**Kick-off: survey drone for sites without a runway**

Survey crews who map quarries, farmland and power lines often have no strip to fly from, and multicopters don't stay up long enough for their areas. They need an unmanned aeroplane that takes off and lands vertically on four lift rotors and covers the distance on its wing. We plan to build 60 a year.

What the crews ask for:

- **Size:** 4 m span. Taken apart for a van, no piece may be longer than 2 m.
- **Mass:** 27 kg empty, lift batteries included, and 35 kg at take-off. Payload may take up to 4.5 kg of the difference.
- **Range:** 3.5 hours of cruise at 90 km/h or more, with 3 kg of payload. Petrol is at hand on most sites.
- **Vertical flight:** 3 minutes a sortie at full mass, climbing included. The crews' chargers serve 44.4 V packs.
- **Loads:** 4 g in the air and 3 g on landing.
- **Ground:** it must also roll and land on a paved strip, and stand on its wheels with the lift batteries out.
- **Camera:** the usual one weighs 650 g, looks down and has four M4 holes on 124 by 56 mm. It must come out without dismantling the aircraft.
- **Sun:** a parked aircraft's skin reaches 50 °C and must keep its shape.
- **Safety:** someone beside the aircraft must be able to stop every propeller by hand. Losing one electrical supply must not take away the control surfaces.
- **Cost:** €8,000 for the airframe in parts and labour, without engine, motors, batteries, electronics and camera.

Processes and suppliers are open. Please come back with a layout, the load cases and an honest mass estimate.

---

## What hover and cruise each ask for

Cruise at 28 m/s with a lift-to-drag ratio of 10 takes about 1.5 kW at the shaft. Hover takes over 5 kW, but only for minutes. The two need different power plants.

My first mass estimate is 31 kg empty, not 27, for the reason given under the skins. I therefore size everything for 39 kg: 1,530 N of lift at 4 g, and 574 N on each main wheel at 3 g.

| Choice | Taken | Alternative | Why the alternative loses |
|---|---|---|---|
| Lift | four fixed rotors and a separate pusher | tilting rotors | every landing would depend on four powered pivots |
| Cruise energy | 6 litres of petrol | batteries | 1.5 kW × 3.5 h at 180 Wh/kg is 29 kg |
| Lift rotor | 750 mm | 500 mm | 1.5 times the power; the packs last 2.7 min in the climb |
| Wing | centre section and two panels | two halves | each half is 2 m before its joint is added |
| Tail | two booms | one boom | it would pass through the pusher's disc |
| Skins | formed polycarbonate | laminated sandwich | hand lay-up and long cures, against the €8,000 |

The booms stand 340 mm from the centre, which leaves 65 mm beside the 520 mm pusher. The lift tubes stand at 688 mm. The rear rotor tips pass over the booms with about 50 mm to spare.

## Skins that cost 4 kg

Vacuum forming takes minutes a skin and needs simple moulds. It asks for open shapes, so the pod parts at its widest line with 2.6° of draft, and each wing section is an upper and a lower skin lapped on to a nose strip. The price is mass: polycarbonate carries little load, so aluminium tubes do the work.

Thin plastic also buckles in the sun. Heated by 30 K it wants to grow 0.20%. A 1 mm strip clamped at both edges buckles at 6.6 × (1/52)² = 0.24%, so spruce stringers cut the wing's flat parts into strips of about 52 mm. On hinged edges it is 3.8 × (1/52)² = 0.14%, and thin stringers lie between the two: a heated sample must settle their spacing. The pod and the tailplane have no such stringers yet. Their buckling has to be worked out, and stringers added where it comes below 0.20%.

## A spar that comes apart

At 4 g each panel lifts 419 N, centred 553 mm beyond the joint. That puts 237 N m into its 28 × 1.5 mm stub at the outer bush: 302 MPa, against about 500 MPa yield for 7075-T6.

The 40 × 1.5 mm centre spar is worst at the wing bolts. It sees 640 N m, less 56 N m for the lift unit that hangs outboard: 347 MPa. An aircraft's spar should bear 1.5 times its load before it breaks, and 347 × 1.5 = 520 MPa stays below the alloy's 570. That is the thinnest margin in the wing. A 1.2 mm wall would save about 0.15 kg, but it would see 424 MPa, and 424 × 1.5 = 636 MPa is too much.

The booms' sockets and the lift tubes' clamps bolt to bars that pass through aluminium ribs. Each of these ribs passes its torque to the spar through a dowelled collar.

## Hover, and the other drives

At 39 kg a rotor lifts 96 N. Ideal power is 96^1.5/√(2 × 1.225 × 0.442) = 0.90 kW, or 1.4 kW at 65% efficiency. A full payload puts 54% of the weight on the front pair.

| Axis | Needs | Has |
|---|---|---|
| Front lift rotor, about 3,700 rpm | 1.55 kW at 390 rad/s is 4.0 N m | 4 N m continuous, so no margin; 7 peak for the climb, whose heating has to be worked out; direct drive |
| Pusher | 1.5 kW | 4.5 kW, direct drive |
| Aileron | 0.55 N m | 0.9 continuous, 2.7 stalled |
| Elevator | 0.33 N m | 0.8 continuous, 2.5 stalled |
| Rudder | 0.1 N m | 0.5 continuous, 1.4 stalled |
| Nose steering | 71 N × 0.5 × 42 mm = 1.5 N m | 0.7 continuous, 2.0 stalled |
| Throttle | return spring, to be measured | 0.4 continuous, 1.3 stalled |

Surface moments are 0.3 × pressure × area × chord at 28 m/s. Tight turns on the ground use the steering servo's peak, so they must be short.

At peak torque a rotor pulls about 181 N, 708 mm ahead of the front saddle. The 30 × 1.5 mm lift tube sees 141 MPa there, and about three times that beside the saddle's dowel hole. This spot needs a fatigue test.

## Wheels for a strip

On landing, each 40 × 10 mm leg is worst at its outer bolt hole: 574 N × 256 mm on a 33.4 mm net width gives 264 MPa, before wheel drag is added. A 12 mm thick bar carries the bending across the pod. Four M5 bolts draw it to the floor against backing plates, because wheel drag would otherwise peel the glue.

The nose wheel sees 213 N at 3 g, and its spring bottoms at about 217 N.

Measured aft from 10 mm ahead of the wing, the packs sit at y = -520. Taking out their 3.9 kg moves the balance point from about y = 105 to 195. The main axles are at 228, so the nose stays down.

## Materials and processes at 60 a year

| Family | Material | Process, and what it asks |
|---|---|---|
| Pod, wing and tail skins | polycarbonate, 1.5 and 1.0 mm | vacuum formed; draft, trimmed edges |
| Frames, floors, ribs | plywood | laser; tabs and slots locate them |
| Hard ribs, most plates | 6061-T6 | laser; threads added in a jig |
| Main spars, booms, lift tubes | 7075-T6 | sawn tube; one slight bend in a panel spar |
| Clamps, the wing's bars, spar collars | 6061-T6 | milled |
| Main legs | 7075-T6 | laser, then rolled at nine thicknesses' radius |
| Fins, rudders, boom sockets | PA12 | powder printed; hollows need outlets for powder |
| Ailerons, elevator | spruce and 0.6 mm plywood | sawn nose, laser-cut skins |
| Tank | HDPE | rotationally moulded; round corners |

Only the formed sheets and the tank need moulds. Engine, motors, controllers, servos, propellers, bearings, tyres, nose shock, connectors and avionics are bought.

## Leads, fuel and stopping

Two 8 Ah packs feed the power board, each through its own plug. Red and black leads run side by side to keep their field off the compass. The motor leads cross the wing's back in combs, away from the tank, and unplug at each lift tube. Tail leads run inside the booms.

A converter and a separate pack both feed the servos. A button on the nose arms and cuts all four lift controllers, and a switch on the pod's side starts and stops the ignition. Neither will do as the stop for someone beside the aircraft: the front rotors' tips pass just over 300 mm from the nose button, at its height.

The stop is therefore a red button on the tailplane, which a hand reaches from behind. Every disc ends ahead of it, and the nearest tip stays √(411² + 696²) − 375 = 433 mm away. Pressed in, it cuts the four lift controllers and the ignition together. Its lead takes the three free poles of the right boom's plug, and the autopilot won't arm while that lead is broken. The button is screwed into the upper skin before that is bonded on.

Petrol attacks polycarbonate. The hose joints in the pod therefore lie over a sealed nylon tray with a drain, and the valves sit in an aluminium plate.

## Building and servicing it

Frames, floors and firewall are bonded into the belly; the main legs and the circuit boards are screwed in. Nose gear and engine follow, then the deck. The tank drops in through the wing's opening. The centre section bolts on, the panels plug in, and booms, tail and lift tubes follow. The lift rotors go on last.

Packs come out through the fore hatch. Camera, fuses and power board come out through the mid hatch. The tank needs the wing off.

## Check against the brief

| Target | Verdict |
|---|---|
| 4 m span | met: 4.0 m |
| Pieces up to 2 m | met: the longest is the pod with probe and engine, 1.81 m; lift rotors are turned across their tubes |
| 27 kg empty, 35 kg at take-off | **missed**: about 31 and 39 kg, to be weighed; held to 35 kg, only 4 kg is left for fuel and payload |
| 4.5 kg payload | **missed** within 35 kg; at 39 kg it leaves 3.5 kg for petrol |
| 3.5 h at 90 km/h with 3 kg | **missed** within 35 kg, where 1 kg of petrol lasts about 1 h; at 39 kg to be tested: 4.4 kg at an estimated 0.92 kg/h gives 4.8 h, without reserve |
| 3 min vertical at 44.4 V | to be tested; 80% of 16 Ah lasts 5.1 min at 150 A, and 4.0 min at an estimated 190 A in the climb; the front motors' heat may ask for larger ones |
| 4 g in the air | to be tested; the spar's 347 MPa becomes 520 at 1.5 times the load, against 570, under a tenth to spare |
| 3 g on landing | to be tested; leg 264 MPa, with wheel drag still to be added; nose spring almost at its stop, so it needs a stiffer one |
| Rolls on a strip; stands without packs | strip **missed**: the main wheels need brakes, whose mass and pull on the legs have to be worked out; standing to be tested, with the balance point 33 mm ahead of the axles |
| Camera | met: four M4 nuts in the floor on 124 × 56 mm, out through the mid hatch |
| 50 °C skin | to be tested; on the wing 0.20% against 0.24% with clamped edges, but 0.14% with hinged ones; pod and tailplane to be worked out |
| Stop by hand; one supply lost | to be tested; the stop button lies behind every disc, 433 mm from the nearest tip; second supply provided |
| €8,000 | not costed; formed skins, laser-cut frames and stock tube serve it, but parts and labour must be priced before release |

Mass is the main trade-off. Laminated skins and carbon tubes are where I would look for it first, if the cost aim moves. May the airframe cost more than €8,000 for them, or may it take off at 39 kg?

The model that follows has no brakes yet, and can't be released until it has. The skins wait for your answer.

design.py (build123d, millimetres) builds the pieces and their assembly, and ends with product, the parts list, where each made piece names the folder of its shop programs. Its other words: bodies: what moves as one, the first standing still; joins: how the copies of a body hold; joints: a tree, each at 0 in the pose drawn; stops: copies that meet at the end of a range; loops: pins that close a linkage; rolls: how it runs on the floor; springs: their two ends; cables: drawn only; order: each copy with the way it comes from, and how far; show: about six seconds of the product at work; along: threaded on before the wire is fixed; slings: cloth or cord fast to two bodies; carries: the load of its use; yearly: how many are made in a year; spec: the ratings, loads, sizes and flows of such a product; drives: what moves each axis; tools: tool points with their payload; balances: it walks, flies, swims or balances. Part 1 of 6:

FILE: design.py
"""Lift-plus-cruise VTOL drone: four electric lift rotors, a petrol pusher, a 4 m wing, twin booms and an H-tail.

x runs along the span toward the left wing, y aft, z up. Left copies come before right ones.
"""

import functools
import math
from bisect import bisect

from build123d import *


# ---- Pod ----
POD_WALL = 1.5
PARTING = 368  # height of the widest line, where the moulds part
POD_DRAFT = 2.6
POD_ROWS = [  # y, half width, belly z, deck z, shoulder radius, bilge radius
    (-930, 0, PARTING, PARTING, 60, 90),
    (-915, 34, 337, 398, 55, 85),
    (-880, 57, 306, 430, 42, 80),
    (-820, 77, 268, 459, 26, 72),
    (-745, 91, 241, 478, 18, 66),
    (-600, 107, 222, 502, 20, 63),
    (-420, 115, 216, 520, 22, 60),
    (-200, 116, 214, 523, 22, 60),
    (50, 115, 214, 522, 22, 60),
    (250, 112, 225, 519, 22, 58),
    (370, 103, 249, 516, 20, 54),
    (490, 87, 295, 512, 18, 48),
]
NOSE, NOSE_JOINT, POD_END = POD_ROWS[0][0], -745, 462
SEAM = 0.6  # gap round a hatch
RIM_BOND, BEDDING = 0.17, 0.09  # glue line between two skins' rims; sealant under a fitting
FORE_HATCH = [(-678, 445), (-657, 445), (-415, 480)]  # y and z along the skirt; it starts level
MID_HATCH = [(-338, 487), (-47, 487)]
WING_HATCH = (9, 422)  # from y, to y
SKIRT_THINNING = 0.17  # the deep skirts of a hatch thin as they are drawn
SADDLE = [(WING_HATCH[0], 450), (46, 443.5), (120, 441), (380, 436.5), (WING_HATCH[1], 436.5)]  # the wing's bed
RECESS_Y, RECESS_SIZE, RECESS_DEPTH = 78, (60, 42), 14  # hand recess in the wing hatch
HINGE_W, HINGE_L, HINGE_T, HINGE_KNUCKLE, HINGE_PITCH, HINGE_REACH, HINGE_PIN = 34, 40, 1.2, 4, 20, 12, 2
HINGES_WIDE, HINGES_NARROW = 68, 50  # x of a pair
NUT_BAR, NUT_BAR_WAIST = (10, 3), 5  # width, thickness; its width between two hinges
CATCH_Y, CATCH = -711, 22
BUTTON_Y, LAMP_Y, WHIP_Y, GPS_Y, BEZEL_HOLE = -703, -482, -615, -390, 12
PROBE_D, PROBE_TIP, PROBE_DROP, SLEEVE_D = 6, -1085, 12, 10  # it stands so far under the parting, clear of the nose hatch
MAGNET, MAGNET_Y, MAGNET_GAP = (10, 3), -904, 0.3  # a pair keeps the nose hatch shut
PROBE_TAIL, NIPPLE, NIPPLE_X, AIR_BORE, STATIC_HOLES = 42, (2, 10), 1.9, 1.2, 16  # behind the nose; diameter and length; the static holes lie so far behind the tip
JACK_D, JACK_TOP, JACK_WASHER, JACK_NUT, WHIP_FOOT = 6.35, 9.5, (10.2, 6.5, 0.5), (8, 1.8), 3  # SMA bulkhead: the whip is tightened on the jack's end, clear of its nut
STAY_D, STAY_KNOT, STAY_BEND = 2.5, 5, 6  # a cord stops each swinging hatch a little past upright
NOSE_STAY_Y, NOSE_STAY_Z, NOSE_STAY_LOOP = -901, (382, 338), (22, -760, 260)  # its holes in the two nose blocks, and the end of its slack
FORE_STAY_Y, FORE_STAY_X, FORE_STAY_Z, FORE_STAY_LOOP = -560, 66, 420, (90, -572, 335)  # its anchors under the hatch and on the left wall, and the end of its slack
ANCHOR, ANCHOR_HOLE = (16, 24, 8), 4.5  # length along the cord, width, height; the cord's height
SWITCHES = {"Ignition switch": (-125, 460), "Master switch": (-100, 460)}  # y, z in the left side

# ---- Inside the pod, all of it ----
BOND = 0.1  # glue line
TAB_X, TAB_W = 35, 30
FRAME_T, FLOOR_T, FIREWALL_T = 4, 6, 9
WING_BOLT_Y, WING_BOLT_X, WING_FRAME_GAP, REAR_FRAME = (55, 290), 93, 18, 367  # a frame stands on each side of each pair of wing bolts
WING_FRAMES, CHEEK_FRAMES = ((WING_BOLT_Y[0] + way * WING_FRAME_GAP, WING_BOLT_Y[1] - way * WING_FRAME_GAP) for way in (1, -1))
NOSE_FLOOR_Z, PAYLOAD_FLOOR_Z, GEAR_FLOOR_Z = 281, 253, 275  # top faces
SEAM_STRIP = (1.5, 24)  # thickness, height: belly and deck both lap on to it
WING_BLOCK, BLOCK_TAB, BLOCK_NOTCH = (12, 22), 10, 2.5  # thickness and height; a boss of the wing stands in its notch
RAIL, RAIL_X, TRAY_Z = 10, 92, 405
TRAY_Y, TRAY = -273, (196, 120, 3)
TANK, TANK_R, TANK_WALL, TANK_Z, TANK_END = (160, 350, 134), 20, 3, 356, 362  # 6.4 litres, filled to 6; it lifts out when the wing is off
TANK_ROOM, TANK_STRAP_Y, TANK_GROOVE, TANK_PAD_Y = 3, (100, 252), 5, (135, 215)  # it touches only its pads and straps, so that it may swell
NECK_D, NECK_L, NECK_BORE = 36, 24, 31
TANK_PIPES = [(0, -7), (-6, 4), (6, 4)]  # feed, vent, filler
PACK, PACK_Y = (76, 195, 62), -520  # 12 cells, 8 Ah
PACK_STOP, PACK_STOP_TAB, PACK_STOP_X = (30, 30), 18, 58  # ahead of each pack: width and height
SMALL_PACK, SMALL_PACK_X = (34, 104, 24), 64
IGNITION_PACK = (38, 70, 38)  # four 18650 cells, 7 Ah: it outlasts the fuel
STRAP_W, STRAP_T, STRAP_PITCH = 20, 1, 100
CAMERA_Y, CAMERA_HOLES, WINDOW_D = -170, (124, 56), 70  # under the mid hatch, with nothing above it
POWER_BOARD, POWER_HOLES, POWER_Z = (170, 110, 2.4), (160, 100), 320
SIGNAL_BOARD, SIGNAL_HOLES, SIGNAL_Z = (110, 70, 1.6), (100, 60), 480
BOARD_SPACER, BOARD_NUT = 6, (3, 4.1, 4, 12, 0.8)  # tee nuts stay in the tank frame: thread, barrel and its length, flange and its thickness
BATTERY_PAD_X, BATTERY_PAD_Y, BATTERY_HOLE = 6.5, (-25, -47), 6.2  # on the power board: a row for plus and one for minus
BATTERY_POST, POST_PIN, POST_TAP = (11, 14), (6, 3.4), (6, 10)  # soldered into each of them, and tapped for a lug's screw: diameters and lengths
TRUNK_D, MOTOR_LEAD_D, SIGNAL_D = 8.5, 4.5, 2.5  # 6 AWG, 12 AWG, three cores
TRUNK_X, TRUNK_Z, TRUNK_PITCH, TRUNK_CLIP_Y = 75, 284, 10, (-218, -122)  # each pack's pair of leads is clipped twice to the payload floor
TRUNK_CLIP, CLIP_POST, CLIP_TENON, CLIP_TENON_X = (14, 7, 4), 12, 7, 70  # the jaws' width, thickness, the spine behind them
MOTOR_SOCKET_X, MOTOR_PIN_Y, MOTOR_PIN = (16, -16, 44, -44), 42, 3.5
FUSE_X, FUSE_PITCH, FUSE_Y, FUSE_PEG = (12.4, -12.4, 47.6, -47.6), 7.2, 22, 2.4  # three blade fuse holders under each socket, each on a peg
FEED_AT, STOP_AT = (-74, 24), (74, 24)
PACK_PLUG, PACK_PLUG_AT, POLE_X, PLUG_SCREW_X, PLUG_FLANGE = (30, 15, 24), (60, 383), 7, 20, 2.5  # x and z in the battery frame
HEADER_PITCH, HEADER_Y = 7, -27  # on the signal board
SIGNAL_PLUGS = {"autopilot": (-12, 27), "servo battery": (-38, 27), "ignition": (48, -2), "ignition switch": (48, -15), "converter": (-48, 0), "master": (48, 14), "steering": (-38.5, -13)}
HEADERS = ["ignition", "right rudder", "stop", "right aileron", "rear right rotor", "front right rotor", "front left rotor", "rear left rotor", "left aileron", "elevator", "left rudder", "throttle"]
TUBE_GROMMET, RIB_GROMMET, WALL_GROMMET = (14, 12.4, 3.5), (22, 19.6, 3), (10, 7, FIREWALL_T)  # hole, bore, length
GROMMET_LIP = (2, 1.2)  # width, thickness
FUEL_PLATE, FUEL_PLATE_Y, VALVE_X, VALVE_ROOM = (84, 36, 2), 415, 20, 22  # under the belly: filler and vent are clamped in aluminium, clear of the shell
LINER_T, LINER_TOP, DRAIN, DRAIN_Y = 1, 322, (10, 7, 12), 377  # a fuel-proof tray under all hose joints, and its spout: outside, bore, length under the belly
IGNITION_BOX, IGNITION_Z, IGNITION_EAR = (70, 40, 24), 483, (41, 2)  # on the engine's side of the firewall; its ears' x and thickness
AIRSPEED_AT, AUTOPILOT_X, RADIO_X = (-44, -722), -18, 26

# ---- Wing ----
WING_FOIL = (0.14, 0.04)  # thickness and camber: NACA 4414
SKIN = 1.0
TRAILING_EDGE = 2.2
WING_LE, INCIDENCE = (0, 10, 461), 3.5
ROOT_CHORD, TIP_CHORD, HALF_SPAN, BREAK = 370, 236, 2000, 807
PANEL_SPAN, SWEEP, DROOP = HALF_SPAN - BREAK, 94, 1.2  # set-back of the tip's leading edge; degrees down
CENTRE_HALF = BREAK - 0.5
RIB_T, ROOT_RIB_T, HARD_RIB_T = 4, 6, 2
SPAR_AT, SPAR, PANEL_SPAR = 0.27, (40, 1.5), (28, 1.5)
STUB, KINK, KINK_R, PANEL_SPAR_RUN = 280, 20, 600, 930
SPAR_BUSH = (36.6, 28.25, 25)  # outside, bore, length: two in each end of the centre spar take a panel's stub
SPAR_COLLAR, COLLAR_EAR, COLLAR_ANGLE, COLLAR_DOWEL = (44.4, 12), (26.5, 8.4), 18, (4, 10)  # outside and length; each ear's radius and width: it passes a hard rib's torque to the spar
STRINGER = (3, 8)  # these keep the upper skin from buckling at 4 g
LIGHT_STRINGER = (3, 5)  # these cut the flat parts of both skins into strips of 52 at most, which stay smooth 30 K above the bonding temperature
NOSE_STRIP = (10, 0.8)  # depth, wall: both skins lap on to it at the leading edge
REAR_TUBE_Y, REAR_TUBE = 250, (12, 0.9)
WIRE_Y, FRONT_WIRE, RISER_X, FRONT_RISER_X = 215, 62, 58, 45  # the tail's leads run ahead of the spar, so far behind the leading edge
COMB_Y, COMB, COMB_RISE = (35, 95, 155), (156, 9), 6  # under the wing hatch, combs hold the motors' leads apart on the wing's back, away from the tank
COMB_X, COMB_PITCH = 46, 2 * MOTOR_LEAD_D  # the innermost of them; the signal leads lie in the middle, in line with their headers
VENT_D, WING_VENTS, TAIL_VENT = 4, ((248, 340), (612, 340)), (194, 118)  # small holes in the upper skins
HARD_Y = (140, 290)
SEAT_Z, BAR_Z, BAR, BOSS_D, BOSS_X, HARD_RIB_X = 435, 449, (12, 10), 12, 24, 33
JOINER_AT, JOINER_D, JOINER_BOLT_X, JOINER_SLEEVE = (176, 468), 12, 15, (18, 29)
PANEL_RIBS, SLOT_DROP = (200, 380, 555, 745, 930, 1082), 1.5  # between stringers, a rib's slots lie so far under the camber line
AILERON_X, AILERON = 640, (870, 66, 10.5)  # length, chord behind the hinge, nose radius
AILERON_RISE = 7.1  # hinge line above the chord plane
POINT_HINGES, POINT_D = (-370, -127, 127, 370), 4.5
SURFACE_SKIN, SURFACE_NOSE, SURFACE_RIB = 0.6, (3.3, 8), 9  # ailerons and elevator: plywood skins; wall and depth of the hollow nose; ribs
SURFACE_EDGE = SURFACE_SKIN + BOND / 2  # half of their trailing edge

# ---- Tail ----
TAIL_FOIL, TAIL_LE, TAIL_CHORD, TAIL_HALF = (0.14, 0), (0, 1435, 450), 190, 430
ELEVATOR = (816, 53, 8.5)
TAIL_SPAR_Y, TAIL_WIRE_Y, TAIL_BOLT_Y, FIN_SCREW_Y, TAIL_LEAD_Y = 28, 68, (48, 88), 106, 109  # behind the leading edge
TAIL_RIBS, TAIL_HARD_T = (90, 215), 8
STOP_BUTTON = (-277, 57)  # on the tailplane, behind every disc: x, and y behind the leading edge
FIN_X, FIN_WALL = 441, 1.1
FIN_ROWS = [(360, 1462, 1584, 8), (370, 1453, 1604, 12), (395, 1443, 1621, 16), (450, 1434, 1626, 18), (682, 1470, 1584, 10)]  # z, front y, rear y, thickness
RUDDER_Y, RUDDER_Z, RUDDER_LINK_Z, RUDDER_HORN = 1560, (377, 657), 391, 24
RUDDER_ROOM, POWDER_HOLE, POWDER_HOLE_Z = (398, 638), 4, (410, 590)  # a rudder is hollow between these heights

# ---- Tubes ----
TUBE_Z, TUBE_D = 413, 30
BOOM_X, BOOM_WALL, BOOM_Y, BOOM_PIN_Y, SOCKET_D = 340, 1, (96, 1535), 112, 38
LIFT_X, LIFT_WALL, LIFT_MIDDLE, LIFT_ARM, LIFT_OVERHANG = 688, 1.5, 114, 682, 57
CLAMP, CLAMP_BOLT_X, CLAMP_Y, CLAMP_GAP = (46, 22, 8), 19, (-25, 25, 105), 0.4
SADDLE_CLAMP, SADDLE_PIN, CLAMP_PIN = (60, 22, 12), (4, 10), (3, 10)
KEY_X, KEY_PIN, KEY_DEPTH = 10, (4, 20), 8  # inboard on the front saddle: a lift tube seats on its own side and one way round only
TUBE_CAP = (33, 28)  # diameter, length
LEAD_HOLE_Y = 140  # inboard of a motor
OUTLET_Y = 25  # ahead of and behind the wing's leads: a motor's leads leave the tube's side, where bending stresses it least

# ---- Plugs ----
MOTOR_PLUG, MOTOR_SOCKET_L, MOTOR_POLE_X = (21, 11, 26), 18, 5.5
SERVO_PLUG, SERVO_SOCKET_L, SERVO_NOSE = (9, 5, 8), 12, (7, 3, 5)

# ---- Lift motors and rotors ----
MOTOR_D, MOTOR_H, MOTOR_PCD, MOTOR_PLATE = 100, 40, 35, (56, 68, 4)
ESC, ESC_Y, ESC_PLATE_T, ESC_PLATE_X = (30, 72, 10), 65, 2, 9
ROTOR_HUB, ROTOR_PCD, ROTOR_PLATE_T = (36, 12), 23, 3
ROTOR_BLADE = [  # radius, chord ahead of the axis, chord behind it, thickness, pitch angle
    (11, 12, 13, 9, 0), (38, 14, 17, 8.5, 11), (72, 20, 38, 7.5, 22), (110, 24, 50, 7, 20), (170, 23, 45, 6, 14),
    (240, 19, 35, 4.5, 10), (310, 14, 25, 3.2, 7.5), (358, 10, 17, 2.2, 6.5), (375, 4, 10, 1.4, 6),
]
ROTOR_ANGLES = (32, -25, -28, 32)  # front left, front right, rear left, rear right

# ---- Engine and pusher ----
MOUNT_PITCH, MOUNT_H, STANDOFF = 66, 15, (14, 40)
CYLINDER_Y, EXHAUST_X = (60, 42), 64  # left and right, behind the engine's back plate
THROTTLE_AT, THROTTLE_LEVER = (25, 50, -62), 16
PUSHER_SEAT, PUSHER_HUB, PUSHER_PCD, PUSHER_ANGLE = 172, (48, 22), 29, 2
PUSHER_BLADE = [(14, 15, 16, 16, 20), (45, 13, 15, 13, 40), (85, 16, 20, 9.5, 33.5), (130, 17, 23, 7, 23.5), (185, 15, 21, 5, 17), (235, 11, 15, 3.2, 13.5), (260, 4, 7, 2, 12.5)]  # 14 inch pitch

# ---- Undercarriage ----
MAIN_TYRE, NOSE_TYRE, TYRE_W, RIM_D, HUB_W = 100, 88, 22, 56, 20
SHOULDER_SCREW_D = 8  # shoulder diameter, h8
SHOULDER_SCREW_L = 40  # shoulder length, +0.25 / 0
SHOULDER_SCREW_M = 6  # thread, major diameter
SHOULDER_SCREW_PITCH = 1  # thread pitch
SHOULDER_SCREW_B = 11  # thread length below the shoulder, neck included
SHOULDER_SCREW_NECK = 4.58  # neck diameter between thread and shoulder
SHOULDER_SCREW_NECKW = 2.6  # neck length, without thread
SHOULDER_SCREW_RELIEF = 2  # grinding relief under the head, where the shoulder doesn't guide
SHOULDER_SCREW_HEAD = 13  # head diameter
SHOULDER_SCREW_K = 5.5  # head height
SHOULDER_SCREW_HEX = 4  # hexagon socket, across flats
SHOULDER_SCREW_SOCKET = 3.3  # socket depth
AXLE, AXLE_SPACER, FORK_SPACER = (SHOULDER_SCREW_D, SHOULDER_SCREW_L), 5.5, 3  # an ISO 7379 shoulder screw, and the spacers beside the wheels
WHEEL_BEARING, STRUT_BEARING, MOTOR_BEARING = (8, 22, 7, 12.5), (15, 24, 5, 17.9), (12, 21, 5)  # 608, 6802 and 6801: bore, outside, width, inner ring
MAIN_X, MAIN_Y, LEG_Y = 324, 228, 218  # 17 degrees behind the centre of gravity: so far aft, it keeps its nose down with the packs out
LEG_T, LEG_W, LEG_R, LEG_SLOPE = 10, (40, 20), 90, 38  # 7075-T6 bends at nine thicknesses
LEG_KNEE_X, LEG_ROOT_X, LEG_BOLTS = 118, 14, (26, 68)
GEAR_BAR, GEAR_BAR_END = (164, 30, 12), (38, 44)  # carries the legs' bending across the pod; its wider ends take their drag
GEAR_PLATE, GEAR_BOLTS, GEAR_HOLE = (22, 44, 3), (144, 30), 5.5  # four M5 bolts draw the bar to the floor, against two backing plates
LEG_Z = GEAR_FLOOR_Z - FIREWALL_T - GEAR_BAR[2] - LEG_T / 2
STRUT_Y, STRUT_D, PIVOT_Z, TRAIL = -698, 20, 88, 42
FORK_GAP, FORK_T, SHOCK_LOW, SHOCK_HIGH, FORK_TRAVEL = 26, 3, (30, 12), (26, 90), 15  # the shock's pins from the pivot
HOUSING_Z, HOUSING_D, HOUSING_BORE, HOUSING_FLANGE, HOUSING_PCD = (230, 289), 29, 22, (49, 4), 39.5  # held by the nose floor and by the belly

# ---- Servos and pushrods ----
SERVO, SERVO_EARS, SERVO_UP, SERVO_AXIS = (40.4, 20, 36.7), (54.5, 2.5), 10, 10.1
SERVO_HOLES = [(x, y) for x in (-34.85, 14.65) for y in (-5, 5)]  # standard servo: 49.5 by 10
THIN_SERVO, THIN_AXIS, THIN_ARM, THIN_PLANE = (30, 10, 30), 7.5, 18, 4
ARM, ARM_PLANE, BLADE_T = 24, 15.6, 2
HORN_BACK, HORN_PIN, HORN_SCREW_X = 16, (-14, -22), 6
CLEVIS_L, CLEVIS_GRIP = 22, 8
SHORT_LINK, AILERON_LINK, THROTTLE_LINK = 62, 100, 165  # pin to pin
BAY_X, BAY_HALF, BAY_RIM = (-8, 46), 30, 13  # opening for a servo, from its arm's plane
BAY_FRAME_H = 7  # the frame inside it, above the skin

UP, DOWN = (Align.CENTER, Align.CENTER, Align.MIN), (Align.CENTER, Align.CENTER, Align.MAX)
X, Y, Z = Vector(1, 0, 0), Vector(0, 1, 0), Vector(0, 0, 1)
sin, cos, tan = (lambda a, f=f: f(math.radians(a)) for f in (math.sin, math.cos, math.tan))


# ======== Places and curves ========


def aim(origin, z_dir, x_dir=None):
    return Plane(origin, x_dir=x_dir, z_dir=z_dir).location


def point(place, *xyz):
    return (place * Pos(*xyz)).position


def axis_of(place, direction=Z):
    return point(place, *direction) - place.position


def twin(place, own="X"):
    """The same place on the right side, for a piece that is symmetric across its own X, Y or Z, or is made mirrored."""
    plane, flip = Plane(place), lambda v: Vector(-v.X, v.Y, v.Z)
    return aim(flip(plane.origin), flip(plane.z_dir) * (-1 if own == "Z" else 1), flip(plane.x_dir) * (-1 if own == "X" else 1))


def corners(width, length):
    return [(x * width / 2, y * length / 2) for x in (1, -1) for y in (-1, 1)]


def bolt_circle(diameter):
    return corners(diameter * cos(45), diameter * cos(45))


def between(rows, t):
    """The row at t, on curves that pass through the given rows and never overshoot them."""
    rates = [[(v - u) / (b[0] - a[0]) for u, v in zip(a, b)] for a, b in zip(rows, rows[1:])]
    slopes = [rates[0], *([2 * p * q / (p + q) if p * q > 0 else 0 for p, q in zip(a, b)] for a, b in zip(rates, rates[1:])), rates[-1]]
    k = min(max(bisect([r[0] for r in rows], t) - 1, 0), len(rows) - 2)
    h = rows[k + 1][0] - rows[k][0]
    u = (t - rows[k][0]) / h
    return [(1 + 2 * u) * (1 - u) ** 2 * a + u * (1 - u) ** 2 * h * p + u * u * (3 - 2 * u) * b + u * u * (u - 1) * h * q for a, b, p, q in zip(rows[k], rows[k + 1], slopes[k], slopes[k + 1])]


def steps(first, last, count):
    return [first + (last - first) * k / count for k in range(count + 1)]


def block(x, y, z):
    """A box from its three ranges."""
    return Solid.make_box(x[1] - x[0], y[1] - y[0], z[1] - z[0], Plane((x[0], y[0], z[0])))


def rod(diameter, start, end):
    way = Vector(end) - Vector(start)
    return Solid.make_cylinder(diameter / 2, way.length, Plane(start, z_dir=way))


def across(outline, half=200):
    """A side view (y, z), drawn out to both sides."""
    face = outline if isinstance(outline, Face) else Face(Wire.make_polygon([(0, y, z) for y, z in outline]))
    return Solid.extrude(face.moved(Pos(-half, 0, 0)), (2 * half, 0, 0))


def turned(profile):
    """A half section (radius, z), spun about Z."""
    with BuildPart() as part:
        with BuildSketch(Plane.XZ):
            Polygon(*profile, align=None)
        revolve(axis=Axis.Z)
    return part.part


def flat(sketch, thickness):
    """A piece cut from sheet, lying about z = 0."""
    with BuildPart() as part:
        extrude(sketch, amount=thickness / 2, both=True)
    return part.part


def sleeve(outside, bore, length):
    with BuildPart() as part:
        Cylinder(outside / 2, length, align=UP)
        Hole(bore / 2)
    return part.part


def tube(size, length):
    """Tube of (diameter, wall), along Z from 0."""
    return sleeve(size[0], size[0] - 2 * size[1], length)


def cut(solid, *cutters):
    with BuildPart() as part:
        add(solid)
        for cutter in cutters:
            add(cutter, mode=Mode.SUBTRACT)
    return part.part


def drilled(solid, holes):
    """Holes (diameter, place) through a thin skin."""
    return cut(solid, [rod(d, Z * 5, Z * -7).moved(p * Rot(0, 0, 45)) for d, p in holes])


def mirrored(solid):
    with BuildPart() as part:
        mirror(solid, about=Plane.YZ)
    return part.part


# ======== The pod's form ========

POD_CURVES = [(math.sqrt(y - NOSE), w, high - PARTING, PARTING - low, shoulder, bilge) for y, w, low, high, shoulder, bilge in POD_ROWS]


def pod_size(y, wall=0.0):
    """Half width, height above and depth below the parting, shoulder and bilge radius at y, a wall inside the skin."""
    size = between(POD_CURVES, math.sqrt(y - NOSE))[1:]
    for column in range(3 if wall else 0):
        low, high = 0, POD_CURVES[-1][0]
        for _ in range(30):
            q = (low + high) / 2
            here = between(POD_CURVES, q)[column + 1]
            slope = math.atan2((between(POD_CURVES, q + 1e-4)[column + 1] - here) / 1e-4, 2 * q)
            low, high = (q, high) if NOSE + q * q + wall * math.sin(slope) < y else (low, q)
        size[column] = here - wall * math.cos(slope)
    return [*size[:3], size[3] - wall, size[4] - wall]


def pod_edges(size, side, skirt=0.0):
    """The section above (1) or below (-1) the parting, in XY: drafted sides, round corners and a flat."""
    half, high, radius = size[0], size[2 - (side > 0)], size[4 - (side > 0)]
    wide = lambda h: half - h * tan(POD_DRAFT)
    rx, rz = 0.94 * wide(high) * math.tanh(radius / (0.94 * wide(high))), 0.94 * high * math.tanh(1.2 * radius / (0.94 * high))
    left = [Vector(x, side * h) for x, h in ((wide(-skirt), -skirt), (wide(high - rz), high - rz), (wide(high), high), (wide(high) - rx, high))]
    a, b, c, d, e, f, g, h = left + [Vector(-p.X, p.Y) for p in left[::-1]]
    corner = lambda *p: Edge.make_bezier(*p, weights=[1, cos(45), 1])
    return [Edge.make_line(a, b), corner(b, c, d), Edge.make_line(d, e), corner(e, f, g), Edge.make_line(g, h), Edge.make_line(h, a)]


def station(y):
    """A section's place in the pod, whose origin lies on the parting at y = 0."""
    return aim((0, y, 0), -Y, X)


@functools.cache
def pod_half(side, wall=0.0, nose=False, slimmer=0.0):
    """The solid above or below the parting; with a wall, the room inside, which reaches past the parting."""
    tip = NOSE + wall
    ys = [tip + q * q for q in steps(0.4, math.sqrt(NOSE_JOINT + 25 - tip), 16)] if nose else [NOSE_JOINT + k * (POD_END - NOSE_JOINT) / 35 for k in range(-1, 36)] + [POD_END + 25]
    sizes = [(half - slimmer, *rest) for half, *rest in (pod_size(y, wall) for y in ys)]
    return Solid.make_loft([Wire(pod_edges(size, side, 12 * bool(wall))).moved(station(y)) for size, y in zip(sizes, ys)])


@functools.cache
def pod_skin(side, nose=False):
    length = (NOSE - 1, NOSE_JOINT - SEAM / 2) if nose else (NOSE_JOINT + SEAM / 2, POD_END)
    rim = SEAM / 2 if nose and side > 0 else RIM_BOND / 2
    return cut(pod_half(side, 0.0, nose) & block((-200, 200), length, sorted((side * rim, side * 200))), pod_half(side, POD_WALL, nose))


def on_deck(x, y, side=1):
    """A place on the flat of the deck or the belly, its Z pointing out."""
    high = lambda at: side * pod_size(at)[2 - (side > 0)]
    return aim((x, y, high(y)), Vector(0, high(y - 3) - high(y + 3), 6) * side, X)


def on_side(y, z):
    """A place on the left side of the deck shell, its Z pointing out."""
    wide = lambda at: pod_size(at)[0] - (z - PARTING) * tan(POD_DRAFT)
    return aim((wide(y), y, z - PARTING), (1, (wide(y - 3) - wide(y + 3)) / 6, tan(POD_DRAFT)), Y)


POD = Pos(0, 0, PARTING)
SET_BACK = HINGE_KNUCKLE / 2  # where a hatch lifts, the knuckles stand wholly over the deck
SEAMS = [  # y of each line of hinges, and x of the pair
    (NOSE_JOINT, HINGES_NARROW), (FORE_HATCH[0][0], HINGES_NARROW), (FORE_HATCH[-1][0] + SET_BACK, HINGES_WIDE),
    *((y + way * SET_BACK, HINGES_WIDE) for (y, _), way in zip(MID_HATCH, (-1, 1))), (WING_HATCH[0] - SET_BACK, HINGES_WIDE), (WING_HATCH[1] + SET_BACK, 0),
]


def leaf_seat(seam, way, x=0):
    """The place of a hinge's screws ahead of (-1) or behind (1) a seam."""
    return on_deck(x, seam + way * HINGE_REACH * axis_of(on_deck(0, seam)).Z)


def hinge_screws(first, last):
    """The places of the hinges' screws on the skin between two y."""
    seats = [leaf_seat(seam, way, x) for seam, pair in SEAMS for way in (-1, 1) for x in sorted({pair, -pair})]
    return [p * Pos(x * HINGE_PITCH / 2, 0, 0) for p in seats for x in (-1, 1) if first < p.position.Y < last]


# ======== The wing's form ========


def foil_z(foil, chord, y, side, inset=0.0):
    """Height of the upper (1) or lower (-1) surface, or of the camber line (0), at y behind the leading edge."""
    if inset:
        return foil_z(foil, chord, y, side) - side * inset * math.hypot(1, foil_z(foil, chord, y + 0.5, side) - foil_z(foil, chord, y - 0.5, side))
    s, (thick, camber) = y / chord, foil
    half = 5 * thick * (0.2969 * math.sqrt(s) - 0.126 * s - 0.3516 * s**2 + 0.2843 * s**3 - 0.1036 * s**4)  # NACA four-digit series
    bow = camber / 0.16 * (0.8 * s - s * s) if s < 0.4 else camber / 0.36 * (0.2 + 0.8 * s - s * s)
    return chord * (bow + side * half) + side * s * min(TRAILING_EDGE / 2, chord / 150)


def foil_edge(foil, chord, side, inset=0.0, last=None):
    """One surface in XY, from the leading edge to last, an inset inside the skin."""
    points = [Vector(inset, 0)]
    for q in steps(0, 1, 24)[1:]:
        y = q * q * (last or chord)
        along = Vector(2e-3, foil_z(foil, chord, y + 1e-3, side) - foil_z(foil, chord, y - 1e-3, side)).normalized()
        points.append(Vector(y, foil_z(foil, chord, y, side)) + Vector(along.Y, -along.X) * side * inset)
    points[-1] = points[-1] if last else Vector(chord, foil_z(foil, chord, chord, side, inset))
    return Edge.make_spline(points, parameters=list(range(25)))


def foil_wire(foil, chord, inset=0.0, last=None):
    upper, lower = (foil_edge(foil, chord, side, inset, last) for side in (1, -1))
    return Wire([upper, Edge.make_line(upper @ 1, lower @ 1), lower])


def rib_place(x, y=0.0):
    return aim((x, y, 0), X, Y)


def panel_chord(x):
    """Leading edge and chord of the outer panel at x from its root."""
    return SWEEP * x / PANEL_SPAN, ROOT_CHORD + (TIP_CHORD - ROOT_CHORD) * x / PANEL_SPAN


def panel_z(x, y, side, inset=0.0):
    lead, chord = panel_chord(x)
    return foil_z(WING_FOIL, chord, y - lead, side, inset)


CENTRE_ENDS = [(x, 0, ROOT_CHORD) for x in (-CENTRE_HALF, CENTRE_HALF)]
PANEL_ENDS = [(x, *panel_chord(x)) for x in (0, PANEL_SPAN)]
TAIL_ENDS = [(x, 0, TAIL_CHORD) for x in (BOND - TAIL_HALF, TAIL_HALF - BOND)]


def foil_body(foil, ends, inset=0.0):
    return Solid.make_loft([foil_wire(foil, chord, inset, 0.9 * chord).moved(rib_place(x, y)) for x, y, chord in ends], ruled=True)


def foil_skin(foil, ends, side):
    """The upper or lower skin between two sections (x, leading edge, chord)."""
    wires = []
    for x, y, chord in (ends[0], [(a + b) / 2 for a, b in zip(*ends)], ends[1]):
        outer, inner = foil_edge(foil, chord, side), foil_edge(foil, chord, side, SKIN)
        wires.append(Wire([outer, Edge.make_line(outer @ 1, inner @ 1), inner, Edge.make_line(inner @ 0, outer @ 0)]).moved(rib_place(x, y)))
    skin = Solid.extrude(Face(wires[0]), X * (ends[1][0] - ends[0][0])) if ends[0][1:] == ends[1][1:] else Solid.make_loft(wires)
    return skin & block((-HALF_SPAN, HALF_SPAN), (-1, ROOT_CHORD + 1), sorted((side * RIM_BOND / 2, side * 100)))


WING = Pos(*WING_LE) * Rot(-INCIDENCE, 0, 0)
PANEL = WING * Pos(BREAK, 0, 0) * Rot(0, DROOP, 0)
TAIL = Pos(*TAIL_LE)


def on_wing(x, y, side, wing=WING):
    """Where the upright through x, y meets the upper or lower skin, in the centre section's or the panel's own coordinates."""
    z = WING_LE[2]
    for _ in range(4):
        p = point(wing.inverse(), x, y, z)
        z += panel_z(p.X * (wing is PANEL), p.Y, side) - p.Z
    return wing.inverse() * Pos(x, y, z) * Rot(90 - 90 * side, 0, 0)


def square_to_wing(x, y, side):
    """As on_wing on the centre section, its Z square to the skin."""
    at = on_wing(x, y, side).position
    return aim(at, Vector(0, panel_z(0, at.Y - 0.5, side) - panel_z(0, at.Y + 0.5, side), 1) * side, X)


def stringer_seat(chord, share, side, depth):
    """A stringer's middle in a rib, its Y pointing out through the upper (1) or lower (-1) skin."""
    skin = lambda more: foil_z(WING_FOIL, chord, share * chord + more, side)
    return Pos(share * chord, skin(0)) * Rot(0, 0, math.degrees(math.atan(skin(0.5) - skin(-0.5))) + 90 - 90 * side) * Pos(0, -SKIN - BOND - depth / 2)


SPAR_ROOT = Vector(0, SPAR_AT * ROOT_CHORD, foil_z(WING_FOIL, ROOT_CHORD, SPAR_AT * ROOT_CHORD, 0))
REAR_ROOT = Vector(0, REAR_TUBE_Y, foil_z(WING_FOIL, ROOT_CHORD, REAR_TUBE_Y, 0))
SPAR_KINK = point(WING, *(SPAR_ROOT + X * (BREAK + KINK)))
SPAR_WAY = (point(PANEL, PANEL_SPAN, SWEEP + SPAR_AT * TIP_CHORD, SPAR_ROOT.Z * TIP_CHORD / ROOT_CHORD) - SPAR_KINK).normalized()
KINK_ANGLE = SPAR_WAY.get_angle(X)
AILERON_HINGE = Pos(AILERON_X, sum(panel_chord(AILERON_X)) - AILERON[1], AILERON_RISE) * Rot(0, 0, math.degrees(math.atan2(SWEEP + TIP_CHORD - ROOT_CHORD, PANEL_SPAN)))
AILERON_DROOP = Rot(-math.degrees(math.atan2(AILERON_RISE, AILERON[1])), 0, 0)
ELEVATOR_HINGE = Pos(0, TAIL_CHORD - ELEVATOR[1], 0)
HINGE_SPAR_T = 6


def shroud(surface):
    """How far ahead of a surface's hinge line the skins end, and the hinge spar's middle."""
    return surface[2] - 3, surface[2] + 1.5 + HINGE_SPAR_T / 2


# ======== Linkages ========


def flank_angle(chord, radius, edge=SURFACE_EDGE):
    return math.degrees(math.asin(radius / math.hypot(chord, edge)) - math.atan2(edge, chord))


def flank(surface):
    """The place of the horn on the underside of an aileron or the elevator."""
    _, chord, radius = surface
    return Rot(flank_angle(chord, radius), 0, 0) * Pos(0, HORN_BACK, -radius)


def linkage(hinge, horn, servo_z, length, hand, case_way=Y, arm=ARM, plane=ARM_PLANE):
    """A servo, pushrod and horn in one plane. hinge: X along the hinge line, Y aft; the arm points to -Z and the servo lies on the side hand."""
    servo_y = horn.Y - math.sqrt(length**2 - (servo_z - arm - horn.Z) ** 2)
    pins = [Vector(0, servo_y, servo_z - arm), horn]
    way, seat = (pins[1] - pins[0]).normalized(), Vector(hand * plane, servo_y, servo_z)
    clevises = [hinge * aim(p, X * -hand, way * s) for p, s in zip(pins, (1, -1))]
    return {
        "hinge": hinge, "case": hinge * aim(seat, X * -hand, -case_way), "output": hinge * aim(seat, X * -hand, -Z),
        "clevises": clevises, "rod": hinge * aim(pins[0] + way * (CLEVIS_L - CLEVIS_GRIP), -way),
    }


AILERON_HORN, ELEVATOR_HORN = AILERON_DROOP * flank(AILERON), flank(ELEVATOR)
AILERON_LINKAGE = lambda hinge, hand: linkage(hinge, point(AILERON_HORN, 0, *HORN_PIN), -3, AILERON_LINK, hand)
ELEVATOR_LINKAGE = lambda hinge: linkage(hinge, point(ELEVATOR_HORN, 0, *HORN_PIN), 0, SHORT_LINK, 1, -Y)
RUDDER_HINGE = aim((FIN_X, RUDDER_Y, RUDDER_LINK_Z), X, -Z)
RUDDER_LINKAGE = lambda hinge, hand: linkage(hinge, Vector(0, 0, -RUDDER_HORN), 0, SHORT_LINK, hand, -Y, THIN_ARM, THIN_PLANE)
ENGINE = Pos(0, POD_END + MOUNT_H + STANDOFF[1], TUBE_Z)
LINKS = {
    "left aileron": AILERON_LINKAGE(PANEL * AILERON_HINGE, -1),
    "right aileron": AILERON_LINKAGE(twin(PANEL * AILERON_HINGE), 1),
    "elevator": ELEVATOR_LINKAGE(TAIL * ELEVATOR_HINGE),
    "steering": linkage(aim((0, STRUT_Y, NOSE_FLOOR_Z + ARM_PLANE), -X, -Z), Vector(0, 0, -ARM), 0, SHORT_LINK, 1, -Z),
    "throttle": linkage(ENGINE * Pos(*THROTTLE_AT), Vector(0, 0, -THROTTLE_LEVER), ARM - THROTTLE_LEVER, THROTTLE_LINK, 1),
    "left rudder": RUDDER_LINKAGE(RUDDER_HINGE, -1),
    "right rudder": RUDDER_LINKAGE(twin(RUDDER_HINGE), 1),
}


class Bay:
    """A servo's bay in the underside of the left panel or the tailplane, measured from the hinge line at the horn."""

    def __init__(self, foil, ends, hinge, link, hand, skin_z):
        self.foil, self.ends, self.hinge, self.case, self.arm = foil, ends, hinge, link["case"], link["output"].position
        self.x = sorted(hand * x for x in BAY_X)
        self.middle = point(self.case, SERVO_AXIS - SERVO[0] / 2, 0, 0).Y
        self.y = (self.middle - BAY_HALF, self.middle + BAY_HALF)
        spots = [(x, self.middle + y) for x in (self.x[0] - BAY_RIM / 2, self.x[1] + BAY_RIM / 2) for y in (-21, 21)]
        self.screws = [aim((x, y, skin_z(point(hinge, x, y, 0)) - hinge.position.Z), -Z, X) for x, y in spots]
        self.hand, self.top = hand, max(p.position.Z for p in self.screws) + BAY_FRAME_H
        self.socket = aim((hand * (BAY_X[1] + BAY_RIM / 2), self.middle + 2, self.top + BOND + SERVO_PLUG[1] / 2), Y, X)  # on the frame, for the servo's plug

    def prism(self, more_x, more_y, z=(-40, 0), radius=3.5):
        box = block((self.x[0] - more_x, self.x[1] + more_x), (self.y[0] - more_y, self.y[1] + more_y), z)
        return box.fillet(radius, box.edges().filter_by(Axis.Z))

    def body(self, inset):
        return foil_body(self.foil, self.ends, inset).moved(self.hinge.inverse())


AILERON_BAY = Bay(WING_FOIL, PANEL_ENDS, AILERON_HINGE, AILERON_LINKAGE(Pos(), -1), -1, lambda p: panel_z(p.X, p.Y, -1))
ELEVATOR_BAY = Bay(TAIL_FOIL, TAIL_ENDS, ELEVATOR_HINGE, ELEVATOR_LINKAGE(Pos()), 1, lambda p: foil_z(TAIL_FOIL, TAIL_CHORD, p.Y, -1))
COVER_T, COVER_BED = 1.8, 0.28
COVER_SEAT = COVER_T + 0.6  # a screw's head above the skin


# ======== Pod: shells and hatches ========


def opening(skirt, more):
    """A hatch's side view (y, z), more larger all round."""
    line = [(y + more * ((k == len(skirt) - 1) - (k == 0)), z - PARTING - more) for k, (y, z) in enumerate(skirt)]
    return [(line[0][0], 200), *line, (line[-1][0], 200)]


DECK_OPENINGS = [opening(skirt, SEAM / 2) for skirt in (FORE_HATCH, MID_HATCH, SADDLE)]


def wing_hatch_skirt():
    """The wing hatch's lower edge (y, z), which follows the wing's back."""
    back = [point(WING, 0, y, foil_z(WING_FOIL, ROOT_CHORD, y, 1, -SEAM)) for y in (q * q * ROOT_CHORD for q in steps(0.12, 1, 22))]
    return [(p.Y, p.Z - PARTING) for p in back]


def deck_holes():
    screws = hinge_screws(NOSE_JOINT, FORE_HATCH[0][0]) + hinge_screws(FORE_HATCH[-1][0], MID_HATCH[0][0]) + hinge_screws(MID_HATCH[1][0], WING_HATCH[0]) + hinge_screws(WING_HATCH[1], POD_END)
    catches = [on_deck(x, CATCH_Y) for x in (HINGES_NARROW, -HINGES_NARROW)]
    return [*((3.4, p) for p in screws + catches), (BEZEL_HOLE, on_deck(0, BUTTON_Y)), (6, on_deck(0, GPS_Y)), *((6.2, on_side(*at)) for at in SWITCHES.values())]


def make_deck_shell():
    return drilled(cut(pod_skin(1), *map(across, DECK_OPENINGS)), deck_holes())


LEG_WINDOW, LEG_WINDOW_X = (17, LEG_W[0] + 11, 5.5), 96  # in each bilge, seen from below: width, length, corner radius


VALVE_HOLES = [on_deck(x, FUEL_PLATE_Y, -1) for x in (VALVE_X, -VALVE_X)]
DRAIN_HOLE = aim(on_deck(0, DRAIN_Y, -1).position, axis_of(VALVE_HOLES[0]), X)


def belly_holes():
    """For the fuel plate's valves, for the liner's spout, and for a key to reach the legs' bolts."""
    keys = [(13, Pos(s * x, LEG_Y, on_deck(0, LEG_Y, -1).position.Z + 3 * (x > 50)) * Rot(180, 0, 0)) for x in LEG_BOLTS for s in (1, -1)]
    return [*((VALVE_ROOM, p) for p in VALVE_HOLES), (DRAIN[0] + 2 * BOND, DRAIN_HOLE), *keys]


def leg_window(s):
    with BuildSketch() as window:
        with Locations((s * LEG_WINDOW_X, LEG_Y)):
            RectangleRounded(*LEG_WINDOW)
    return window.sketch


def make_belly_shell():
    windows = [flat(leg_window(s), 60).moved(Pos(0, 0, LEG_Z - PARTING)) for s in (1, -1)]
    bores = [rod(d, (0, y, -200), (0, y, -100)) for d, y in ((WINDOW_D, CAMERA_Y), (HOUSING_D + 2 * BOND, STRUT_Y))]
    return drilled(cut(pod_skin(-1), windows, bores), belly_holes())


def make_bilge_liner():
    """Sealed to the rear frame, the firewall and the belly. Its collars are sealed to the fuel plate, and its spout drips clear of the shell."""
    first, last, top = REAR_FRAME + FRAME_T / 2 + BOND, POD_END - FIREWALL_T - BOND, LINER_TOP - PARTING
    outside, room = (pod_half(-1, POD_WALL + BOND + wall) & block((-200, 200), (first + wall, last - wall), (-200, top + wall)) for wall in (0, LINER_T))
    collar = VALVE_ROOM - 2 * BOND
    pipes = [*((p, collar, collar - 2 * LINER_T, 0) for p in VALVE_HOLES), (DRAIN_HOLE, *DRAIN)]
    with BuildPart() as liner:
        add(outside)
        add([rod(d, Z * -6, Z * length).moved(p) for p, d, _, length in pipes])
    return cut(liner.part, room, [rod(bore, Z * -7, Z * (length + 1)).moved(p) for p, _, bore, length in pipes])


SEAM_STRIP_Y = (NOSE_JOINT + SEAM / 2 + FRAME_T + 0.3, POD_END - FIREWALL_T - 0.3)
SEAM_STRIP_INSET = SEAM_STRIP[1] / 2 * tan(POD_DRAFT) + BOND + SEAM_STRIP[0] / 2  # of its middle, from the widest line


def seam_strip_line():
    """The left strip's middle in plan: its start, its heading from +Y toward -X, and the (radius, angle) of its arcs."""
    middle = lambda y: Vector(pod_size(y, POD_WALL)[0] - SEAM_STRIP_INSET, y)
    slope = lambda y: math.degrees(math.atan(middle(y - 0.5).X - middle(y + 0.5).X))
    ys, arcs = [SEAM_STRIP_Y[0], *(row[0] for row in POD_ROWS if SEAM_STRIP_Y[0] < row[0] < SEAM_STRIP_Y[1]), SEAM_STRIP_Y[1]], []
    for y0, y1 in zip(ys, ys[1:]):  # two arcs a bay meet both the next point and its slope
        chord, first, last = middle(y1) - middle(y0), slope(y0), slope(y1)
        half_way = -2 * math.degrees(math.atan2(chord.X, chord.Y)) - (first + last) / 2
        arcs += [(chord.length / 2 / math.radians(abs(turn)), turn) for turn in (half_way - first, last - half_way)]
    return middle(ys[0]), slope(ys[0]), arcs


def make_seam_strip():
    """The left one; turned over, it is the right one."""
    start, heading, arcs = seam_strip_line()
    way = Y.rotate(Axis.Z, heading)
    with BuildPart() as strip:
        with BuildLine() as line:
            at, along = start, way
            for radius, turn in arcs:
                arc = JernArc(at, along, radius, turn)
                at, along = arc @ 1, along.rotate(Axis.Z, turn)
        with BuildSketch(Plane(start, x_dir=way.cross(Z), z_dir=way)):
            Rectangle(*SEAM_STRIP)
        sweep(path=line.wire())
    return strip.part


PROBE = aim((0, NOSE, -PROBE_DROP), -Y, X)
SLEEVE_L, NOSE_BLOCK_HALF = 34, {1: 8, -1: 10}


def probe_hole():
    return rod(SLEEVE_D + 2 * BOND, Z * 2, Z * -50).moved(PROBE)


def nose_block(side, last):
    """Fitted into the tip of the chin (-1) or of the nose hatch (1), with a magnet flush in its face and a hole for the hatch's stay."""
    body = pod_half(side, POD_WALL + BOND, True) & block((-NOSE_BLOCK_HALF[side], NOSE_BLOCK_HALF[side]), (NOSE + (4 if side < 0 else 17), last), sorted((side * MAGNET_GAP / 2, side * 100)))
    stay = Vector(0, NOSE_STAY_Y, NOSE_STAY_Z[side < 0] - PARTING)
    return cut(body, rod(MAGNET[0] + 2 * BOND, (0, MAGNET_Y, 0), (0, MAGNET_Y, side * (MAGNET_GAP / 2 + MAGNET[1] + BOND))), rod(STAY_D + 2 * BOND, stay - X * 20, stay + X * 20))


def make_chin_block():
    """It holds the probe's sleeve over its whole length."""
    return cut(nose_block(-1, NOSE + SLEEVE_L + 2), probe_hole())


def make_hatch_block():
    return nose_block(1, MAGNET_Y + 8)


def make_chin_shell():
    return cut(pod_skin(-1, True), probe_hole())


def nose_hatch_holes():
    return [(3.4, p) for p in hinge_screws(NOSE, NOSE_JOINT)]


def make_nose_hatch():
    return drilled(pod_skin(1, True), nose_hatch_holes())


def fore_hatch_holes():
    return [*((3.4, p) for p in hinge_screws(FORE_HATCH[0][0], FORE_HATCH[-1][0])), (6.5, on_deck(0, WHIP_Y)), (BEZEL_HOLE, on_deck(0, LAMP_Y))]  # 6.5: SMA bulkhead


def make_fore_hatch():
    hatch = cut(pod_half(1, slimmer=SKIRT_THINNING) & across(opening(FORE_HATCH, -SEAM / 2)), pod_half(1, POD_WALL, False))
    return drilled(hatch, fore_hatch_holes())


def mid_hatch_holes():
    return [(3.4, p) for p in hinge_screws(MID_HATCH[0][0], MID_HATCH[1][0])]


def make_mid_hatch():
    return drilled(pod_skin(1) & across(opening(MID_HATCH, -SEAM / 2)), mid_hatch_holes())

def recess(wall):
    """The hand recess: an oval dish with a lobe at its rear; with a wall, its back."""
    a, b = RECESS_SIZE
    outline = [(a, 0), (0.9 * a, 0.5 * b), (0.72 * a, 1.02 * b), (0.3 * a, 1.14 * b), (-0.1 * a, 1.02 * b), (-0.7 * a, 0.74 * b), (-a, 0), (-0.7 * a, -0.72 * b), (0, -b), (0.7 * a, -0.72 * b)]
    rim = Edge.make_spline([Vector(*p) for p in outline], periodic=True)
    wires, lean, blend = [], 27, 3.5
    centre = Vector((RECESS_DEPTH - blend) * tan(lean) + blend / cos(lean), blend - RECESS_DEPTH)
    floor_edge = [centre - Vector(cos(a), sin(a)) * (blend + wall) for a in steps(lean, 80, 3)]
    lip = floor_edge[0] + Vector(-sin(lean), cos(lean)) * (RECESS_DEPTH - 2 - wall / 4)
    for inward, z, _ in [lip + Vector(-7, 4.5), lip, *floor_edge]:
        points = [rim @ u + (rim % u).rotate(Axis.Z, 90) * inward + Z * z for u in steps(0, 1, 32)[:-1]]
        wires.append(Wire([Edge.make_spline(points, periodic=True, parameters=list(range(33)))]))
    return Solid.make_loft(wires, ruled=True).moved(on_deck(0, RECESS_Y))


def wing_hatch_holes():
    return [(3.4, p) for p in hinge_screws(*WING_HATCH)]


def make_wing_hatch():
    skirt, (y0, y1) = [Vector(0, y, z) for y, z in wing_hatch_skirt()], (WING_HATCH[0] + SEAM / 2, WING_HATCH[1] - SEAM / 2)
    rest = [skirt[-1], Vector(0, y1, skirt[-1].Z), Vector(0, y1, 200), Vector(0, y0, 200), Vector(0, y0, skirt[0].Z), skirt[0]]
    outline = Face(Wire([Edge.make_spline(skirt), *(Edge.make_line(p, q) for p, q in zip(rest, rest[1:]))]))
    hatch = cut(pod_half(1, slimmer=SKIRT_THINNING) & across(outline), recess(0), pod_half(1, POD_WALL, False) - recess(POD_WALL))
    return drilled(hatch, wing_hatch_holes())


def hinge_leaf(way, knuckles):
    """A leaf ahead of (-1) or behind (1) the pin; the origin lies between its two screws."""
    pin, third = -way * HINGE_REACH, HINGE_W / 3
    with BuildPart() as leaf:
        with BuildSketch():
            with Locations((0, pin + way * (HINGE_L + HINGE_KNUCKLE + 0.4) / 4)):
                RectangleRounded(HINGE_W, (HINGE_L - HINGE_KNUCKLE - 0.4) / 2, 1)
            with Locations(*[(k * third, pin + way * 1.5) for k in knuckles]):
                Rectangle(third - 0.2, 3)
            with GridLocations(HINGE_PITCH, 0, 2, 1):
                Circle(1.7, mode=Mode.SUBTRACT)
        extrude(amount=HINGE_T)
        with Locations(*[(k * third, pin, HINGE_KNUCKLE / 2 + 0.1) for k in knuckles]):
            Cylinder(HINGE_KNUCKLE / 2, third - 0.2, rotation=(0, 90, 0))
        with Locations((0, pin, HINGE_KNUCKLE / 2 + 0.1)):
            Cylinder(HINGE_PIN / 2 + 0.06, HINGE_W, rotation=(0, 90, 0), mode=Mode.SUBTRACT)
    return leaf.part


def make_hinge_pin():
    """Along Z; it is drawn by its bent end. The slight bow that keeps it in its knuckles is left undrawn."""
    with BuildPart() as pin:
        with BuildLine():
            FilletPolyline((0, 0, -HINGE_W / 2), (0, 0, HINGE_W / 2 + 2.5), (6, 0, HINGE_W / 2 + 2.5), radius=2)
        with BuildSketch(Plane.XY.offset(-HINGE_W / 2)):
            Circle(HINGE_PIN / 2)
        sweep()
    return pin.part


def nut_bar_holes(pair):
    return [(x + k * HINGE_PITCH / 2, 0) for x in sorted({pair, -pair}) for k in (-1, 1)]


def make_nut_bar(pair):
    end = HINGE_PITCH + 9
    with BuildSketch() as bar:
        Rectangle(2 * pair + end, NUT_BAR_WAIST)
        with Locations(*[(x, 0) for x in sorted({pair, -pair})]):
            RectangleRounded(end, NUT_BAR[0], 2)
        with Locations(*nut_bar_holes(pair)):
            Circle(1.5, mode=Mode.SUBTRACT)
    return flat(bar.sketch, NUT_BAR[1])


def make_stay_anchor():
    """Bonded to a skin on z = 0; the cord passes along X."""
    with BuildPart() as anchor:
        with BuildSketch(Plane.YZ):
            Rectangle(ANCHOR[1], 1.5, align=(Align.CENTER, Align.MIN))
            Trapezoid(ANCHOR[1] - 8, ANCHOR[2], 60, align=(Align.CENTER, Align.MIN))
            with Locations((0, ANCHOR_HOLE)):
                Circle(STAY_D / 2 + BOND, mode=Mode.SUBTRACT)
        extrude(amount=ANCHOR[0] / 2, both=True)
    return anchor.part


def stay_anchors():
    """Under the fore hatch and on the wall below it; the cord leaves each toward its X."""
    seats = ((on_deck(FORE_STAY_X, FORE_STAY_Y), X), (on_side(FORE_STAY_Y, FORE_STAY_Z), -Y))
    return [POD * seat * aim(Z * -(POD_WALL + BOND), -Z, way) for seat, way in seats]


def stay_line(holes, loop):
    """From a knot through a hole, round the slack, and through the other hole to its knot. A hole is (knot's end, free end)."""
    (a, b), (d, c) = holes
    return [a, b, b + (b - a).normalized() * (STAY_BEND + 4), loop + Vector(0, 8, 6), loop - Vector(0, 8, 6), c + (c - d).normalized() * (STAY_BEND + 4), c, d]


STAYS = {
    "nose hatch": stay_line([[Vector(s * NOSE_BLOCK_HALF[side], NOSE_STAY_Y, z) for s in (-1, 1)] for side, z in zip((1, -1), NOSE_STAY_Z)], Vector(NOSE_STAY_LOOP)),
    "fore hatch": stay_line([[point(p, s * ANCHOR[0] / 2, 0, ANCHOR_HOLE) for s in (-1, 1)] for p in stay_anchors()], Vector(FORE_STAY_LOOP)),
}


def make_hatch_stay(name):
    """It hangs slack, as with the hatch shut."""
    a, b, *slack, c, d = STAYS[name]
    knots = [end + (end - free).normalized() * (STAY_KNOT / 2) for end, free in ((a, b), (d, c))]
    with BuildPart() as cord:
        with BuildLine() as line:
            FilletPolyline(knots[0], *slack, knots[1], radius=STAY_BEND)
        with BuildSketch(Plane(knots[0], z_dir=b - a)):
            Circle(STAY_D / 2)
        sweep(path=line.wire())
        with Locations(*knots):
            Sphere(STAY_KNOT / 2)
    return cord.part


def make_catch_plate():
    with BuildSketch() as plate:
        RectangleRounded(CATCH, CATCH, 2)
        Circle(1.7, mode=Mode.SUBTRACT)
    return flat(plate.sketch, NUT_BAR[1])


PROBE_SLEEVE = [(PROBE_D / 2 + 0.05, -SLEEVE_L), (SLEEVE_D / 2 - 0.5, -SLEEVE_L), (SLEEVE_D / 2, 0.5 - SLEEVE_L), (SLEEVE_D / 2, 0), (8, 0), (8, 1), (5, 5), (PROBE_D / 2 + 0.05, 5)]


def make_probe_sleeve():
    return turned(PROBE_SLEEVE)


def make_pitot_probe():
    """The nipple at +X gives the pressure at its tip, the other that at its static holes."""
    reach, r, end = NOSE - PROBE_TIP, PROBE_D / 2, -PROBE_TAIL - NIPPLE[1]
    static = Vector(-NIPPLE_X, 0, reach - STATIC_HOLES)
    with BuildPart() as probe:
        add(turned([(0, -PROBE_TAIL), (r, -PROBE_TAIL), (r, reach - 42), (4.2, reach - 40), (4.2, reach - 24), (r, reach - 22), (r, reach - 3), (1.5, reach), (1, reach), (1, reach - 6), (0, reach - 6)]))
        with Locations((0, 0, -PROBE_TAIL)), GridLocations(2 * NIPPLE_X, 0, 2, 1):
            Cylinder(NIPPLE[0] / 2, NIPPLE[1], align=DOWN)
    ducts = [rod(AIR_BORE, (x, 0, end), (x, 0, z)) for x, z in ((NIPPLE_X, reach - 4), (static.X, static.Z + 1))]
    return cut(probe.part, ducts, rod(0.8, (0, 0, reach - 5), (NIPPLE_X, 0, reach - 5)), rod(0.8, static - Y * r, static + Y * r))


SENSOR, SENSOR_BARB, SENSOR_BARBS = (20, 24, 10), 6, [(3, -6), (-3, -6)]  # total, static


def make_airspeed_sensor():
    with BuildPart() as sensor:
        add(rounded_box(SENSOR, 1))
        with Locations((0, 0, SENSOR[2])), Locations(*SENSOR_BARBS):
            Cylinder(NIPPLE[0] / 2, SENSOR_BARB, align=UP)
            Cylinder(AIR_BORE / 2, SENSOR_BARB, align=UP, mode=Mode.SUBTRACT)
    return sensor.part


def make_whip_antenna():
    """On an SMA thread, with its knuckle set so that it stands upright on the sloping hatch."""
    whip = turned([(0, 0), (5.5, 0), (6.5, 6), (6.5, 84), (5.5, 100), (3, 140), (2.5, 178), (1.5, 180), (0, 180)])
    lean = Rot(-axis_of(on_deck(0, WHIP_Y)).get_angle(Z), 0, 0)
    with BuildPart() as antenna:
        add(rod(11, Z * WHIP_FOOT, Z * 14))
        with Locations((0, 0, 15)):
            Sphere(6)
        add(whip.moved(Pos(0, 0, 16) * lean))
        Cylinder(JACK_D / 2, JACK_TOP, align=UP, mode=Mode.SUBTRACT)
    return antenna.part


def make_antenna_jack():
    return turned([(0, -14), (2, -14), (2, -POD_WALL - 2), (4.6, -POD_WALL - 2), (4.6, -POD_WALL), (JACK_D / 2, -POD_WALL), (JACK_D / 2, JACK_TOP), (0, JACK_TOP)])


def make_bezel():
    """A sunk button or lamp in a round bezel."""
    return turned([(0, -14), (BEZEL_HOLE / 2, -14), (BEZEL_HOLE / 2, 0), (7.5, 0), (7, 1), (5, 1), (4.5, -3), (0, -2.5)])


def make_satellite_antenna():
    with BuildPart() as antenna:
        with BuildSketch():
            RectangleRounded(36, 40, 6)
        extrude(amount=14, taper=6)
        fillet(antenna.edges().group_by(Axis.Z)[-1], 3)
    return antenna.part


def make_toggle_switch():
    with BuildPart() as switch:
        with Locations((0, 0, -POD_WALL)):
            Box(13, 8, 10, align=DOWN)
            Cylinder(3, 7, align=UP)
            Cylinder(1.5, 17, align=UP)
    return switch.part


def make_camera_window():
    with BuildSketch() as pane:
        Circle(WINDOW_D / 2 + 7)
    return flat(pane.sketch, 2)


# ======== Pod: frames, floors and equipment ========


def frame(y, thickness, windows=(), floor=None, holes=(), top=None, rails=False, more=()):
    """A frame that fits the pod at y. windows: (width, from z, to z, radius); floor: (top z, thickness) of the floor whose tabs it takes; holes: (x, z, diameter)."""
    ahead, behind = (pod_size(y + s * thickness / 2, POD_WALL + BOND / 2) for s in (-1, 1))
    size = [*map(min, ahead[:3], behind[:3]), *map(max, ahead[3:], behind[3:])]
    outline = Face(Wire(pod_edges(size, 1)[:-1] + pod_edges(size, -1)[:-1]))
    with BuildSketch() as sketch:
        add(outline)
        if top:
            with Locations((0, top - PARTING + 100)):
                Rectangle(300, 200, mode=Mode.SUBTRACT)
        if SEAM_STRIP_Y[0] < y < SEAM_STRIP_Y[1]:  # it goes down between the seam strips
            with Locations(*[(s * (size[0] - SEAM_STRIP_INSET - SEAM_STRIP[0] / 2 - BOND + 5), SEAM_STRIP[1] / 2 + 0.5 - 50) for s in (1, -1)]):
                Rectangle(10, 100, mode=Mode.SUBTRACT)
        for width, low, high, radius in windows:
            with Locations((0, (low + high) / 2 - PARTING)):
                RectangleRounded(width, high - low, radius, mode=Mode.SUBTRACT)
        if floor:
            with Locations(*[(x, floor[0] - floor[1] / 2 - PARTING) for x in (TAB_X, -TAB_X)]):
                Rectangle(TAB_W + 2 * BOND, floor[1] + 2 * BOND, mode=Mode.SUBTRACT)
        if rails:
            with Locations(*[(x, TRAY_Z - RAIL / 2 - PARTING) for x in (RAIL_X, -RAIL_X)]):
                Rectangle(RAIL + 2 * BOND, RAIL + 2 * BOND, mode=Mode.SUBTRACT)
        for x, z, diameter in holes:
            with Locations((x, z - PARTING)):
                Circle(diameter / 2, mode=Mode.SUBTRACT)
        for x, z, width, height, mode in more:
            with Locations((x, z - PARTING)):
                Rectangle(width, height, mode=mode)
    return flat(sketch.sketch, thickness)


CHIN_FORMER_Y = NOSE_JOINT + SEAM / 2 - FRAME_T / 2
